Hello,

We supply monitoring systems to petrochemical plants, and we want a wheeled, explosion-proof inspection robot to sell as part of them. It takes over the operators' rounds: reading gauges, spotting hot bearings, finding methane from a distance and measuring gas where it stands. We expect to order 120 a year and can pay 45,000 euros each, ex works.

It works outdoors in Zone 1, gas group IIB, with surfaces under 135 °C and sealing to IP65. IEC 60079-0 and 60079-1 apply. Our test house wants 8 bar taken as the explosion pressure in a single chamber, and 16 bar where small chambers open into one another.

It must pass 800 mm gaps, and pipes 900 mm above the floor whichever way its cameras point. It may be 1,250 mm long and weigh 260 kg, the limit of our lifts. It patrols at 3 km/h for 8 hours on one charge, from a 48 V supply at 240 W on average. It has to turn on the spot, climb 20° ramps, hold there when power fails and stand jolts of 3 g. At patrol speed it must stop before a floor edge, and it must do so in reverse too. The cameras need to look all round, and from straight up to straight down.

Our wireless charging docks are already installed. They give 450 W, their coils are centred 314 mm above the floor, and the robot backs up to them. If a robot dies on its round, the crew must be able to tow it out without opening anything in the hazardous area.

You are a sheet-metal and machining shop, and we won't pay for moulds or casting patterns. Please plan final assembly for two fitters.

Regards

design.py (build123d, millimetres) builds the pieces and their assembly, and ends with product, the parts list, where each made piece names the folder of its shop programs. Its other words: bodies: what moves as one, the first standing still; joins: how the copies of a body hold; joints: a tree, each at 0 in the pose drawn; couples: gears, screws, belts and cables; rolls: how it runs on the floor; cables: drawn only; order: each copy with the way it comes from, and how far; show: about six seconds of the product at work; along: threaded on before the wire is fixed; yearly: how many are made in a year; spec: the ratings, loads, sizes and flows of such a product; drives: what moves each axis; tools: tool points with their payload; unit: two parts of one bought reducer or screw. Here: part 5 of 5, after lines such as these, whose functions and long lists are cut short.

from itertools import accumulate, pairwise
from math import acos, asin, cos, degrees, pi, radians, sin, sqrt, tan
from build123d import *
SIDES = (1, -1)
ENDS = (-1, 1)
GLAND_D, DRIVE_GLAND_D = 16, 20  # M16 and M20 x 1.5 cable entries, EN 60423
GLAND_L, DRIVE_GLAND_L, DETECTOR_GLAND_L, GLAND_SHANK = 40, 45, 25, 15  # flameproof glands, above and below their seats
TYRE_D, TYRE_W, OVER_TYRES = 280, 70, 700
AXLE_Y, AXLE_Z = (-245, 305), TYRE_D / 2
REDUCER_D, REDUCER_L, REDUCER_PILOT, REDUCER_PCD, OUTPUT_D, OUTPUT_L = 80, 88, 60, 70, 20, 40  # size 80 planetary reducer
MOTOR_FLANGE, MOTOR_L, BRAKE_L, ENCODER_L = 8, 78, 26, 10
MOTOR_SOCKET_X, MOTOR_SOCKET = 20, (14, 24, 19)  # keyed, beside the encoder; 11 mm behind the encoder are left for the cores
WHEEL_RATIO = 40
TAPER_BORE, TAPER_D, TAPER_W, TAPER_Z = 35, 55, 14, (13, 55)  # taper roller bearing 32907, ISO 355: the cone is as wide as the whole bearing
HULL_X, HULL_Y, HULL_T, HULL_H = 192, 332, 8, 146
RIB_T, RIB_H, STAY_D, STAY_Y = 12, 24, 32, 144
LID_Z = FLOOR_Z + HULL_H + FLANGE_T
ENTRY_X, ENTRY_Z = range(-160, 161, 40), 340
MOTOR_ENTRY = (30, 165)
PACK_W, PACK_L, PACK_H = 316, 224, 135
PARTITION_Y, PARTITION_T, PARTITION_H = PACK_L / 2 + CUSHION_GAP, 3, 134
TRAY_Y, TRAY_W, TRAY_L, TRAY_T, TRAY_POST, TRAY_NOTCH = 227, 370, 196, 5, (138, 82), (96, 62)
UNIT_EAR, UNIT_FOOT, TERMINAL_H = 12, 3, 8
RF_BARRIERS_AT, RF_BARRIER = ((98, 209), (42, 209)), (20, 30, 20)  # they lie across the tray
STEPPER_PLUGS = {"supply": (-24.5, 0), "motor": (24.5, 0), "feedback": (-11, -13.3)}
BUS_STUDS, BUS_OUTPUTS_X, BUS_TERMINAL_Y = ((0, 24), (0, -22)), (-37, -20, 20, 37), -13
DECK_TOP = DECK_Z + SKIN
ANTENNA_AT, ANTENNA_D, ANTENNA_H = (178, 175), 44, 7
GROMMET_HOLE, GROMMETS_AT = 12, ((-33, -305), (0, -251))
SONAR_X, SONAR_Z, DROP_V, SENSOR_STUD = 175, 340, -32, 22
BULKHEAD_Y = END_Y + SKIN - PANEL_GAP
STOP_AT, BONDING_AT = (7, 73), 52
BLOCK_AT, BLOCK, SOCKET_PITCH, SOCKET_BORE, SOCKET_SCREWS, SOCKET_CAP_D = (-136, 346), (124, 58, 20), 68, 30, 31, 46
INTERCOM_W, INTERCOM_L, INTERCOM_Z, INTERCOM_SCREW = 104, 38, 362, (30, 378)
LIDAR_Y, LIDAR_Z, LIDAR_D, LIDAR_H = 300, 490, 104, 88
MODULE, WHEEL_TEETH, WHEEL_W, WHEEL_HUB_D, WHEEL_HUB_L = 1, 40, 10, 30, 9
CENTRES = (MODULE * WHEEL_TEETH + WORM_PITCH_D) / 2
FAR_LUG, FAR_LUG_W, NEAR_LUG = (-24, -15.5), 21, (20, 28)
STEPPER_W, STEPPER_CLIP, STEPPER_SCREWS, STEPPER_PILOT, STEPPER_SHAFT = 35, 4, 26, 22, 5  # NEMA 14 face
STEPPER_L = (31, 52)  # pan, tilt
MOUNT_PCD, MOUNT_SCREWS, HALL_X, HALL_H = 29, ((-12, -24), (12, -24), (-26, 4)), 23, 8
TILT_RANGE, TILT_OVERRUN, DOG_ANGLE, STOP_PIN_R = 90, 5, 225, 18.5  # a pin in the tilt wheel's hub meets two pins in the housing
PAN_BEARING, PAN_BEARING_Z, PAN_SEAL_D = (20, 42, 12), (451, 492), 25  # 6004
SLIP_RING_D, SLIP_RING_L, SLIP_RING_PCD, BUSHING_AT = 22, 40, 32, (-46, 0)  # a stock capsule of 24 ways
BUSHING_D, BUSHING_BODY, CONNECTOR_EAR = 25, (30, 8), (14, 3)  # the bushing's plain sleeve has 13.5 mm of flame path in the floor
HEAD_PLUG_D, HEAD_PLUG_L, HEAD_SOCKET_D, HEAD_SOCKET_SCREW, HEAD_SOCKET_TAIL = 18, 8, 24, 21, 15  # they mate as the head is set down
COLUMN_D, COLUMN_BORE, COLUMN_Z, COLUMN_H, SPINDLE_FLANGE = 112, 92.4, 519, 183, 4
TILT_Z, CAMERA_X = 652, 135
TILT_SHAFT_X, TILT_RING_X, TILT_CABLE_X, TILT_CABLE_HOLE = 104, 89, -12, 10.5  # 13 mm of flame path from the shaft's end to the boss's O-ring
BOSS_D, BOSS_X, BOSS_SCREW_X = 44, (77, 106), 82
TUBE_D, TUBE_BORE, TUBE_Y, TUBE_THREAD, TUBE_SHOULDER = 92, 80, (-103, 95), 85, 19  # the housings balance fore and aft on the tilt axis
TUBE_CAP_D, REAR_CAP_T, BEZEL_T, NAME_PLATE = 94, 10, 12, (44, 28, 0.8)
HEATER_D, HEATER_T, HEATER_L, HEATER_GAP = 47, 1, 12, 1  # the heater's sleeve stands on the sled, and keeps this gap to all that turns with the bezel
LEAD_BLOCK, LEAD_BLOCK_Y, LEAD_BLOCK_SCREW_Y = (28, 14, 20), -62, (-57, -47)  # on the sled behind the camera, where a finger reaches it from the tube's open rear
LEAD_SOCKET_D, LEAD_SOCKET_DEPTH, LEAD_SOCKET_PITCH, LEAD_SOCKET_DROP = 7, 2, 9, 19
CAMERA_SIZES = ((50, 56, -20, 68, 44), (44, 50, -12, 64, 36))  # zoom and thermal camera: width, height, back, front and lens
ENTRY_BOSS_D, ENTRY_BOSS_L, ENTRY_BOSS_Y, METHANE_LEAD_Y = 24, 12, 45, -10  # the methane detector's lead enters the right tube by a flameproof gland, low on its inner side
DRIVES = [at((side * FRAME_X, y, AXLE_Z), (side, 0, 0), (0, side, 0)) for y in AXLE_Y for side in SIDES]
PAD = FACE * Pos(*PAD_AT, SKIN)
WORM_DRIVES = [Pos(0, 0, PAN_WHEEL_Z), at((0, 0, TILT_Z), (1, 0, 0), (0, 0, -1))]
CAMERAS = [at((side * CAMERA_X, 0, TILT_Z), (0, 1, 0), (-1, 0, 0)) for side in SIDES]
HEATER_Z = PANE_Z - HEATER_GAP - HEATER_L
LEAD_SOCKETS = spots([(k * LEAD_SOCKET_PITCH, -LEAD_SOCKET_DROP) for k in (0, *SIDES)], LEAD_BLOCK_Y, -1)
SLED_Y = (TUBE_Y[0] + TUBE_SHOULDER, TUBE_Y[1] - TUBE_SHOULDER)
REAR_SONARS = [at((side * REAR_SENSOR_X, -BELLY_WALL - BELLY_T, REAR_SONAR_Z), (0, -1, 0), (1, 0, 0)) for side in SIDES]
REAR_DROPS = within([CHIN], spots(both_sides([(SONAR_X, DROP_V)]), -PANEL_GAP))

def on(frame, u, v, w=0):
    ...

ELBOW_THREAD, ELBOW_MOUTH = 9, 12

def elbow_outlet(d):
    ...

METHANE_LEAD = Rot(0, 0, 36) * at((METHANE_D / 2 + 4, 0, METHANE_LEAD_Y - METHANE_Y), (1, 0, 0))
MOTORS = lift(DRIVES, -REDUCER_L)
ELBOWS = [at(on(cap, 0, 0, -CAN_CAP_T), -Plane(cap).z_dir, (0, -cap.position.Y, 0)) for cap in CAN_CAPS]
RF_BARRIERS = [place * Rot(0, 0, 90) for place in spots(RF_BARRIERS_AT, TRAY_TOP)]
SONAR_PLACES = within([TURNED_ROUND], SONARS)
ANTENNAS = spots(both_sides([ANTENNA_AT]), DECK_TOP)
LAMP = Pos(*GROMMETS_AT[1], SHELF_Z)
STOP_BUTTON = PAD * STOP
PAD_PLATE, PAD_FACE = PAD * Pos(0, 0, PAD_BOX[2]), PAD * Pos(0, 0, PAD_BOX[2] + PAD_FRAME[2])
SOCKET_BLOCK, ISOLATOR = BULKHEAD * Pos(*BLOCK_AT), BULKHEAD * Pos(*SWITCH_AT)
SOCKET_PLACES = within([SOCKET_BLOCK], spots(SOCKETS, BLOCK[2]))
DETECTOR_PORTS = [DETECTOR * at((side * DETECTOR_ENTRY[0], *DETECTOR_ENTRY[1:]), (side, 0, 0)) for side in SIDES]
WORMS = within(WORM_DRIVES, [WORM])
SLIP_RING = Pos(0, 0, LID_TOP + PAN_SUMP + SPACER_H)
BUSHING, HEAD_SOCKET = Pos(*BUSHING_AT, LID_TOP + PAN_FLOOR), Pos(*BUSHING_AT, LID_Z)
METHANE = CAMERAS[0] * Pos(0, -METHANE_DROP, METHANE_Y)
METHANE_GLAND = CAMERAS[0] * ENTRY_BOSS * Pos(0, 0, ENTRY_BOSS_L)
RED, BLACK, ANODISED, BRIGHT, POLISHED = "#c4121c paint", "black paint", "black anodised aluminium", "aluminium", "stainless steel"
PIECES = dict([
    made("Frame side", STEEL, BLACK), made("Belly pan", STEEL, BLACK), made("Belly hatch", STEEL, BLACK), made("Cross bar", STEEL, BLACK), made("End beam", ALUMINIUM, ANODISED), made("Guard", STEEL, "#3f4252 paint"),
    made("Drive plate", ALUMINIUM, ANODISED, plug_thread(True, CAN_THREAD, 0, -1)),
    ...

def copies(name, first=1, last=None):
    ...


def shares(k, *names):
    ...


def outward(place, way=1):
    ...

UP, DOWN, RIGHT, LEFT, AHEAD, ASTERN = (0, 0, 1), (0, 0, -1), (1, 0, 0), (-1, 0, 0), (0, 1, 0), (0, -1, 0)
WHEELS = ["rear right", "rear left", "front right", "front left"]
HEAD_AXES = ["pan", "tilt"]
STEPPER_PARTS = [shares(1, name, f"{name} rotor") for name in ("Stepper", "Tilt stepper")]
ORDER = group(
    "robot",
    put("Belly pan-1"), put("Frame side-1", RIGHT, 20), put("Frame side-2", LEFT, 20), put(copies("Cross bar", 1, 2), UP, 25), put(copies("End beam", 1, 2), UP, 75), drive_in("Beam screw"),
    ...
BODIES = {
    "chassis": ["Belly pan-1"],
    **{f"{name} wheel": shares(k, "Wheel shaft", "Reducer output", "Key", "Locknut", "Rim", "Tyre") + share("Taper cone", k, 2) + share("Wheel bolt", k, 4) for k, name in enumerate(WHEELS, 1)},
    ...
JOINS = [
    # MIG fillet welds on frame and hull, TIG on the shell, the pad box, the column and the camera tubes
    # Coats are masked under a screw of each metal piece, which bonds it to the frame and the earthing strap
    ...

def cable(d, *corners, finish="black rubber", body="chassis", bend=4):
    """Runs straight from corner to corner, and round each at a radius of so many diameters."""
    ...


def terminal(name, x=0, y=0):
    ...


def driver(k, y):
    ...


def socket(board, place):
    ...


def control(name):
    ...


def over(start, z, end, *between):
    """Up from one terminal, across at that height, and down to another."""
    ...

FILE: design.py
def across_pack(start, lane, end):
    way = 1 if end[1] > start[1] else -1
    return over(start, DUCT_Z, end, (lane, -way * PARTITION_Y), (lane, way * PARTITION_Y))


def out_of_hull(start, end, k, *outside, lane=None):
    """From a terminal to the k-th gland of the rear (-1) or front (1) wall, and on; over the pack in a lane, if it starts in the other bay."""
    x, z = ENTRY_X[k], ENTRY_Z
    inside = [(*start[:2], z)] if lane is None else [(*start[:2], SIGNAL_Z), (lane, -end * PARTITION_Y, SIGNAL_Z), (lane, end * TRAY_Y, SIGNAL_Z)]
    return [start, *inside, *[(x, end * (HULL_Y - 30), z)] * (lane is not None or abs(start[0] - x) > 1), (x, end * OUTSIDE_Y, z), *outside]


def tail(place, depth, run=20):
    """The last two corners of a cable that enters the back of a unit."""
    return on(place, 0, 0, -depth - run), on(place, 0, 0, -depth)


def over_lid(k, end, z, lane, turn, x, y):
    """Lies on in a lane over the lid and comes back to its unit: this bight lets the shell be lifted."""
    return (ENTRY_X[k], end * OUTSIDE_Y, z), *[(lane, end * HULL_Y, z)] * (lane != ENTRY_X[k]), (lane, turn, z), (x, turn, z), (x, y, z)


def wheel_cables(k):
    """One hybrid cable a wheel: 4 x 1.5 mm2, a brake pair and five screened encoder pairs. Its cores are potted in the elbow and plugged into the motor;
    a loop under the hull lets the drive be drawn out."""
    outlet, side, end = ELBOWS[k] * elbow_outlet(DRIVE_GLAND_D), SIDES[k % 2], ENDS[k // 2]
    gland, z = (side * MOTOR_ENTRY[0], end * MOTOR_ENTRY[1]), AXLE_Z - 20
    loop = [(outlet.position.X, end * 15, z), (side * 135, end * 15, z), (side * 135, gland[1], z)]
    bay = -MOTOR_L - BRAKE_L - ENCODER_L - 5
    return [cable(3, on(ELBOWS[k], 0, 0, ELBOW_MOUTH - ELBOW_THREAD), on(MOTORS[k], 0, 0, bay), on(MOTORS[k], MOTOR_SOCKET_X, 0, bay), finish=ORANGE),
            cable(WHEEL_CABLE_D, on(outlet, 0, 0, -ELBOW_MOUTH), on(outlet, 0, 0, 20), *loop, *over((*gland, z), 358, driver(k, -end * 45)), finish=ORANGE)]


def stepper_cables(k):
    """Windings, encoder and home switch of one head axis."""
    drive, plug = WORM_DRIVES[k], lambda name, x=0: socket(2 + k, (STEPPER_PLUGS[name][0] + x, STEPPER_PLUGS[name][1]))
    side, run = CENTRES - STEPPER_W / 2, lambda start, ahead, end: (on(drive, *start), on(drive, *ahead), (*end[:2], on(drive, *ahead)[2]), end)
    return [cable(d, *run(start, (start[0], -12, start[2]), end), body=("chassis", "column")[k], bend=3) for d, start, end in (
        (3, (NEAR_LUG[1] + 24, side, 12), plug("motor")), (2, (NEAR_LUG[1] + STEPPER_L[k] + 4, CENTRES - 9, 9), plug("feedback", 2)), (2, (HALL_X + 2, -5, 12), plug("feedback", -2)))]


def into_block(k, n, run):
    """The last two corners of a lead that is plugged into the n-th socket of the k-th lead block."""
    return [on(CAMERAS[k] * LEAD_SOCKETS[n], 0, 0, z - LEAD_SOCKET_DEPTH) for z in (run, 0)]


def camera_cable(k, side):
    """Up the spindle, in a slack loop to the tilt shaft's hole, along the shaft, and back beside the camera to the lead block."""
    x, z, lane, plugged = TILT_CABLE_X + 1.5 * side, TILT_Z, side * (BOSS_X[1] + 2), into_block(k, side, 15)
    lower = cable(3, (2.5 * side, 2.5, RING_TOP), (2.5 * side, 2.5, z - 85), (x - 20, -12, z - 72), (x - 12, -28, z - 48), (x + 20, -32, z - 36), (x + 2, -36, z - 16), body="column")
    upper = cable(3, (x, -15, z), (x, 0, z), (lane, 1.5, z), (lane, plugged[0][1], z), *plugged, body="cameras")
    return {**lower, "through": lower["through"] + upper["through"]}


def sled_cables(k, side):
    """From the lead block to the camera, and from the heater back along the camera's outer side to the block."""
    w, _, back, front, _ = CAMERA_SIZES[k]
    band, lane, plugged = -side * ((HEATER_D - HEATER_T) / 2 - 0.25), -side * (w / 2 + 2), into_block(k, -side, 10)
    heater = [on(CAMERAS[k], x, 0, z) for x, z in ((band, HEATER_Z), (band, SLED_Y[1] - 1.5), (lane, front + 1), (lane, plugged[0][1]))]
    return [cable(4, *(on(CAMERAS[k], 0, -LEAD_SOCKET_DROP, z) for z in (LEAD_BLOCK_Y + LEAD_BLOCK[2], back)), body="cameras"), cable(1.2, *heater, *plugged, finish=RED_CORE, body="cameras")]


def methane_cables():
    """From the detector to its gland, and inside the tube back to the lead block."""
    outlet, plugged = METHANE_GLAND * elbow_outlet(GLAND_D), into_block(0, 0, 20)
    wall = on(METHANE_GLAND, 0, 0, -ENTRY_BOSS_L - 4)
    outside = on(METHANE * METHANE_LEAD, 0, 0), (outlet.position.X, METHANE_LEAD_Y, outlet.position.Z), on(outlet, 0, 0, -ELBOW_MOUTH)
    inside = on(METHANE_GLAND, 0, 0, ELBOW_MOUTH - ELBOW_THREAD), wall, (wall[0], plugged[0][1], wall[2]), *plugged
    return [cable(3, *way, body="cameras") for way in (outside, inside)]


def rear_sensor_cables():
    """One lead with supply and RS-485 goes to the right drop sensor, and is looped on from sensor to sensor: down beside the hull to the sonars, and up to the left drop sensor."""
    (right, left), (first, last) = ([tail(place, SENSOR_STUD) for place in places] for places in (REAR_SONARS, REAR_DROPS))
    z = ENTRY_Z - 70
    return [cable(4, *out_of_hull(control("range sensors"), -1, 7, (ENTRY_X[7], -OUTSIDE_Y, z), *first, lane=90)), cable(4, *first[::-1], (*right[0][:2], z), *right),
            cable(4, *right[::-1], *left), cable(4, *left[::-1], (*left[0][:2], z), *last)]


def antenna_cables(k, side):
    """From the radio to its barrier, and from there, as a blue intrinsically safe line, out of the hull."""
    port = lambda end: on(RF_BARRIERS[k], 0, end * side * 6, RF_BARRIER[2] + TERMINAL_H)
    entry = (6, 2)[k]
    return [cable(3, *over(terminal("Radio", 10 * side - 10, 5), 292, port(1))),
            cable(5, *out_of_hull(port(-1), 1, entry, *over_lid(entry, 1, 416, side * 120, 20, side * ANTENNA_AT[0], ANTENNA_AT[1]), on(ANTENNAS[k], 0, 0, -14)), finish=BLUE)]


def to_head(start, z, *between):
    """Up from a terminal and in a loop over the pack to the head's socket, so that the lid can be lifted and unplugged."""
    axis, last = Vector(*BUSHING_AT, z), Vector(*between[-1], z)
    return [start, *((*p[:2], z) for p in (start, *between)), axis + (last - axis).normalized() * HEAD_SOCKET_D / 2]


ORANGE, RED_CORE, BLUE = "#d2691e rubber", "red rubber", "#2858a8 rubber"
WHEEL_CABLE_D = 11
DUCT_Z, SIGNAL_Z = LID_Z - 12.5, LID_Z - 4  # power and signal cables cross the pack in two layers
OUTSIDE_Y, RING_TOP = HULL_Y + HULL_T + GLAND_L + 28, on(SLIP_RING, 0, 0, 24)[2]
PACK_POLES, PACK_CAN = [(x, 2 - PACK_L / 2, DUCT_Z) for x in (-105, -55)], (-118, 22 - PACK_L / 2, DUCT_Z)
BUS_PLUS, BUS_MINUS = (socket(1, place) for place in BUS_STUDS)
BUS_OUTPUTS = [socket(1, (BUS_OUTPUTS_X[k], BUS_TERMINAL_Y)) for k in (3, 0, 2, 1)]
DETECTOR_GLAND = on(DETECTOR_PORTS[1], 0, 0, -10)


def from_pack(pole, end):
    return PACK_POLES[pole], (PACK_POLES[pole][0], -TRAY_Y + 75, DUCT_Z), (*end[:2], DUCT_Z), end


# Rails. The main contactor in the hull parts every load from both pack and charger; the isolator at the rear carries only its coil's current
#   48 V, 0.05 A     50 A fuse > 1 A fuse > isolator > main contactor's coil; the isolator's second pole enables the charger, so that is off too
#   48 V, 42 A       pack > 50 A fuse > main contactor > contactor > bus board > a 20 A fuse and a servo driver (12 A, 35 A peak) for each wheel
#                    the precharge unit fills the bus through 47 ohm before it lets the contactor close; the chopper takes the braking current that a full or parted pack can't
#   48 V, 6 A        main contactor > 10 A fuse > converter
#   54 V, 8 A        receiver coil or charging socket > charger > 10 A fuse > 50 A fuse > pack, ahead of the main contactor
#   24 V, 6 A        converter > safety relay and control board (3 A fuse) > beacon, gas detector, range sensors, contactor coil and stepper boards
#                    converter > 3 A fuse > brake supply of the four drivers, 0.3 A each
#   12 V, 8 A        converter > 5 A fuse > computer > network switch, radio, lidar, intercom;  converter > 3 A fuse > slip ring > cameras, pane heaters and methane detector
# Drivers and inputs
#   wheel motors, brakes and encoders: their servo drivers, one orange cable each; one lead runs from driver to driver with CAN, safe torque off, brake supply and brake release
#   brake release: a 24 V hand pack on the service socket lifts all four brakes, so that a dead robot can be towed by its eye bolts
#   pan and tilt steppers, encoders and home switches: a stepper board each, on CAN; the tilt board through the slip ring
#   sonars, drop sensors, gas detector: RS-485 of the control board;  pack and charger: CAN of the computer, which so knows the charge and that it has docked
#   antennas: each behind an RF barrier in the hull, which passes no supply current if the radio fails
#   computer, two cameras, lidar, radio, service socket: six ports of the network switch;  methane detector: RS-485 port of the zoom camera
#   stop button: each of its contacts feeds a channel of the safety relay, which also watches the contactor's mirror contact. One output cuts the control board's stop loop
#                (contactor coil, first safe-torque-off channel, the head's steppers), the other the second channel; the spring brakes then close, and the worms hold
CABLES = [
    # supply
    cable(4.5, *from_pack(0, terminal("Fuse holder", 0, 15)), finish=RED_CORE),
    cable(4.5, *from_pack(1, BUS_MINUS)),
    cable(4.5, *over(terminal("Fuse holder", 0, -10), 326, terminal("Main contactor", 0, -11)), finish=RED_CORE),
    cable(4.5, *over(terminal("Main contactor", 0, 3), 326, terminal("Contactor", 0, 3)), finish=RED_CORE),
    cable(4.5, *over(terminal("Contactor", 0, -11), 330, BUS_PLUS), finish=RED_CORE),
    cable(4.5, *over(terminal("Main contactor", -9, 3), 334, terminal("Fuse block", 4, 20)), finish=RED_CORE),
    cable(4.5, *over(terminal("Fuse holder", 0, -20), 300, terminal("Fuse block", -4, -20)), finish=RED_CORE),
    cable(2.5, *over(terminal("Fuse block", 0, 15), 320, terminal("Main contactor", -11, -11)), finish=RED_CORE),
    cable(2.5, *over(BUS_MINUS, 338, terminal("Main contactor", 10, -11))),
    cable(6, *out_of_hull(terminal("Main contactor", 10, -3), -1, 8, *tail(ISOLATOR, 22))),
    cable(2.5, *over(terminal("Main contactor", 10, 12), 350, terminal("Charger", -12, 26))),
    cable(3, *over(terminal("Contactor", -10, -6), 322, terminal("Precharge unit", 0, 20))),
    cable(2.5, *over(terminal("Precharge unit", 0, -10), 302, BUS_PLUS), finish=RED_CORE),
    *(cable(3.5, *over(stud, z, terminal("Brake chopper", x, 0)), finish=finish) for stud, z, x, finish in ((BUS_PLUS, 302, -20, RED_CORE), (BUS_MINUS, 308, 30, "black rubber"))),
    *(cable(3.5, *over(terminal("Fuse block", x, y), z, end), finish=RED_CORE) for x, y, z, end in ((4, 10, 314, terminal("Converter", -18, -14)), (4, -20, 324, terminal("Charger", -20, -24)))),
    *(cable(3.5, *over(BUS_MINUS, z, end)) for z, end in ((318, terminal("Converter", 0, -14)), (317, terminal("Charger", -20, -12)))),
    *(cable(6, *over(BUS_OUTPUTS[k], 360, driver(k, -20))) for k in (0, 1)),
    *(cable(6, *across_pack(BUS_OUTPUTS[k], lane, driver(k, -15))) for k, lane in ((2, 145), (3, -145))),
    cable(5, *over(terminal("Converter", -18, -4), 346, terminal("Fuse block", 4, 0))),
    cable(5, *across_pack(terminal("Converter", 18, 0), 118, control("24 V in"))),
    cable(3, *across_pack(terminal("Converter", 22, 14), 128, terminal("Safety relay", 0, -38))),
    cable(5, *across_pack(terminal("Fuse block", -4, 10), -134, terminal("Computer", -55, -10))),
    cable(4, *over(terminal("Fuse block", -4, -10), 332, driver(1, -30))),
    cable(7, *out_of_hull(terminal("Charger", -25, 10), -1, 5, on(PAD, 0, 0, -40), on(PAD_FACE, 0, 0))),
    cable(7, *out_of_hull(terminal("Charger", 0, 5), -1, 0, *tail(SOCKET_PLACES[1], 24))),
    # wheel drives, brake release and the stop circuit
    *(lead for k in range(4) for lead in wheel_cables(k)),
    *(cable(4, *over(control(name), 345, driver(2, y))) for name, y in (("drives CAN", 15), ("safe torque off", 35))),
    cable(6, *over(driver(2, 25), 360, driver(3, 25))), cable(6, *across_pack(driver(3, 5), -172, driver(1, 5))), cable(6, *over(driver(1, -40), 352, driver(0, -40))),
    cable(6, *out_of_hull(terminal("Service terminal"), -1, 1, *tail(SOCKET_PLACES[0], 24), lane=-133), finish=BLUE),  # Ethernet and brake release in one sheath
    cable(3, *over(terminal("Service terminal", 0, 10), 330, driver(3, 45))),
    cable(3, *over(control("contactor"), DUCT_Z, terminal("Precharge unit", 0, 10), (33, PARTITION_Y), (33, -STAY_Y - 30))),
    cable(4, *out_of_hull(terminal("Safety relay", 0, -28), -1, 6, on(PAD, 10, 5, -30), on(PAD, 10, 5, STOP_AT[1]), on(STOP_BUTTON, 0, 0, -26), lane=105)),
    cable(3, *over(terminal("Safety relay", 0, 38), 328, control("stop loop"))), cable(3, *over(terminal("Safety relay", 0, 18), 328, driver(2, 45))),
    cable(3, *over(terminal("Contactor", 10, 12), DUCT_Z + 4, terminal("Safety relay", 0, -18), (39, -STAY_Y - 40), (39, PARTITION_Y))),
    # computer, network and sensors
    cable(3, *over(control("drives CAN"), 322, terminal("Computer", 30, -5))),
    cable(3, *over(PACK_CAN, DUCT_Z, terminal("Computer", -50, -25), (PACK_CAN[0], PARTITION_Y))[1:]), cable(3, *across_pack(terminal("Charger", 0, 26), 46, terminal("Computer", 45, -25))),
    cable(4, *over(terminal("Computer", -40, -25), 325, terminal("Network switch", -20, 8)), finish=BLUE),
    cable(4, *over(terminal("Network switch", 28, 8), 305, terminal("Radio", -20, 0), (-60, 205), (60, 205)), finish=BLUE),
    cable(4, *over(terminal("Network switch", -28, 0), 305, terminal("Service terminal", 0, -10)), finish=BLUE),
    cable(4, *out_of_hull(terminal("Computer", 36, -25), -1, 4, (ENTRY_X[4], INTERCOM_L / 2 - BULKHEAD_Y, ENTRY_Z), (ENTRY_X[4], INTERCOM_L / 2 - BULKHEAD_Y, INTERCOM_Z), lane=52)),
    cable(5, *out_of_hull(terminal("Network switch", 10, 8), 1, 3, *over_lid(3, 1, 416, -45, 165, 0, LIDAR_Y), (0, LIDAR_Y, LIDAR_Z)), finish=BLUE),
    *(lead for k, side in enumerate(SIDES) for lead in antenna_cables(k, side)),
    *(cable(4, *out_of_hull(control("range sensors"), 1, k, *tail(place, SENSOR_STUD))) for k, place in zip((0, 8, 1, 7), SONAR_PLACES)), *rear_sensor_cables(),
    cable(4, *out_of_hull(control("beacon"), -1, 3, *over_lid(3, -1, 426, ENTRY_X[3], -110, *GROMMETS_AT[1]), on(LAMP, 0, 0, -16), lane=78)),
    cable(5, *out_of_hull(control("gas detector"), -1, 2, *over_lid(2, -1, 434, ENTRY_X[2], -160, *GROMMETS_AT[0]), (*GROMMETS_AT[0], DECK_TOP + 14),
                          *((x, DETECTOR_GLAND[1], z) for x, z in ((-72, 520), (-88, 555), (-94, DETECTOR_GLAND[2]))), DETECTOR_GLAND, lane=64), finish="white rubber"),
    # to the head's socket: 24 V with CAN, 12 V, and a line for each camera; the head's plug meets it as the head is set down
    cable(4, *to_head(control("head"), DUCT_Z, (28, STAY_Y), (24, -70), (BUSHING_AT[0], -70))),
    cable(4, *to_head(terminal("Fuse block", -4, 20), SIGNAL_Z, (-100, -PARTITION_Y), (-110, 40), (-76, 40), (-76, 0))),
    cable(3.5, *to_head(terminal("Network switch", 20, -8), DUCT_Z, (-72, 95), (-10, 95), (-10, 50), (BUSHING_AT[0], 50)), finish=BLUE),
    cable(3.5, *to_head(terminal("Network switch", -12, -8), DUCT_Z, (-104, -55), (-74, -55), (-74, 0)), finish=BLUE),
    # in the head: from the bushing to the pan board and the slip ring, and from the ring upward
    cable(3.5, *over(on(BUSHING, 0, 0, BUSHING_BODY[1]), 443, socket(2, STEPPER_PLUGS["supply"]))),
    *(cable(3.5, on(BUSHING, 14.5, y, 4), on(SLIP_RING, -10, y, -5.5), finish=finish) for y, finish in ((-4, BLUE), (0, "black rubber"), (4, BLUE))),
    cable(3.5, *over((0, -2.5, RING_TOP), COLUMN_Z + 52, socket(3, STEPPER_PLUGS["supply"])), body="column"),
    *stepper_cables(0), *stepper_cables(1), *(camera_cable(k, side) for k, side in enumerate(SIDES)), *methane_cables(),
    *(lead for k, side in enumerate(SIDES) for lead in sled_cables(k, side)),
    # the socket caps' chains
    *(cable(1.5, *(on(place, *p) for p in ((0, 0, 34), (0, 0, 41), (0, -48, 36), (4, -48, 8), (SOCKET_SCREWS / 2, -SOCKET_SCREWS / 2 - 3, 5))), finish=POLISHED) for place in SOCKET_PLACES),
]

product = {
    "name": "Wheeled explosion-proof inspection robot",
    "yearly": 120,
    "pieces": PIECES,
    "bodies": BODIES,
    "joins": JOINS,
    "joints": [
        *({"name": f"{name} {part}", "type": "hinge", "on": "chassis", "moves": f"{name} {part}", "at": on(drive, 0, 0, z), "axis": LEFT}
          for part, z in (("wheel", TAPER_Z[1]), ("rotor", -REDUCER_L)) for name, drive in zip(WHEELS, DRIVES)),
        {"name": "pan", "type": "hinge", "on": "chassis", "moves": "column", "at": [0, 0, PAN_BEARING_Z[1]], "axis": UP},
        # The controller keeps this range, counted from the home switch at its lower end; 5 degrees beyond either end the dog meets a stop pin
        {"name": "tilt", "type": "hinge", "on": "column", "moves": "cameras", "at": [0, 0, TILT_Z], "axis": RIGHT, "range": [-TILT_RANGE, TILT_RANGE]},
        *({"name": f"{name} worm", "type": "hinge", "on": body, "moves": f"{name} worm", "at": on(worm, 0, 0), "axis": outward(worm)} for name, body, worm in zip(HEAD_AXES, ("chassis", "column"), WORMS)),
    ],
    "couples": [
        *({"follows": f"{name} rotor", "drive": f"{name} wheel", "ratio": WHEEL_RATIO, "between": shares(k, "Reducer input", "Reducer output"), "unit": True} for k, name in enumerate(WHEELS, 1)),
        *({"follows": f"{name} worm", "drive": name, "ratio": WHEEL_TEETH, "between": shares(k, "Worm", "Worm wheel")} for k, name in enumerate(HEAD_AXES, 1)),
    ],
    # Wheels: 1.27 N m x 40 x 0.9, with the peak held to the reducer's 110 N m; 3000 rpm gives 1.1 m/s. The brakes hold 2 N m x 40, enough for 30 degrees; guard and keel clear ramps of 25.
    # Head: the peak is the stepper's holding torque x 40 x 0.45, rated is what it pulls at speed (pan 0.13, tilt 0.2 N m). The worm locks itself, and the stepper's detent holds it against shaking.
    "drives": [
        *({"joint": f"{name} wheel", "by": shares(k, "Motor", "Motor rotor"), "rated": 46, "peak": 110, "speed": 450, "brake": True} for k, name in enumerate(WHEELS, 1)),
        *({"joint": name, "by": parts, "rated": rated, "peak": peak, "speed": speed} for name, parts, (rated, peak, speed) in zip(HEAD_AXES, STEPPER_PARTS, ((2.3, 2.9, 30), (3.6, 6.3, 40)))),
    ],
    "tools": [{"on": "Bezel-1", "at": [CAMERA_X, TUBE_Y[1] + BEZEL_T, TILT_Z], "payload_kg": 0}],  # it carries nothing but its own sensors
    "rolls": {"along": AHEAD, "wheels": [[f"{name} wheel", f"Tyre-{k}"] for k, name in enumerate(WHEELS, 1)]},
    "cables": CABLES,
    "order": ORDER,
    "show": [
        {"move": {"roll": 900}, "seconds": 1.5},
        {"move": {"pan": 70, "tilt": 55}, "seconds": 1.5},
        {"move": {"pan": -120, "tilt": -40}, "seconds": 2},
        {"move": {"roll": 1500, "pan": 0, "tilt": 0}, "seconds": 1.5},
    ],
    "spec": {"grams": 230000, "size": [OVER_TYRES, None, None], "volts": 48, "watts": 240, "ip": 65, "run_hours": 8,
             "hot": dict.fromkeys(copies("Pane heater", 1, 2), 50),  # they only keep the panes free of mist
             # the blast that a flameproof case of gas group IIB holds in; it is twice as high where the head's chambers follow one another
             "loads": [{"in": name, "bar": bar} for name, bar in (("Hull floor-1", 8), ("Motor can-1", 8), ("Pan housing-1", 16), ("Column-1", 16), ("Right tube-1", 16))]},
}
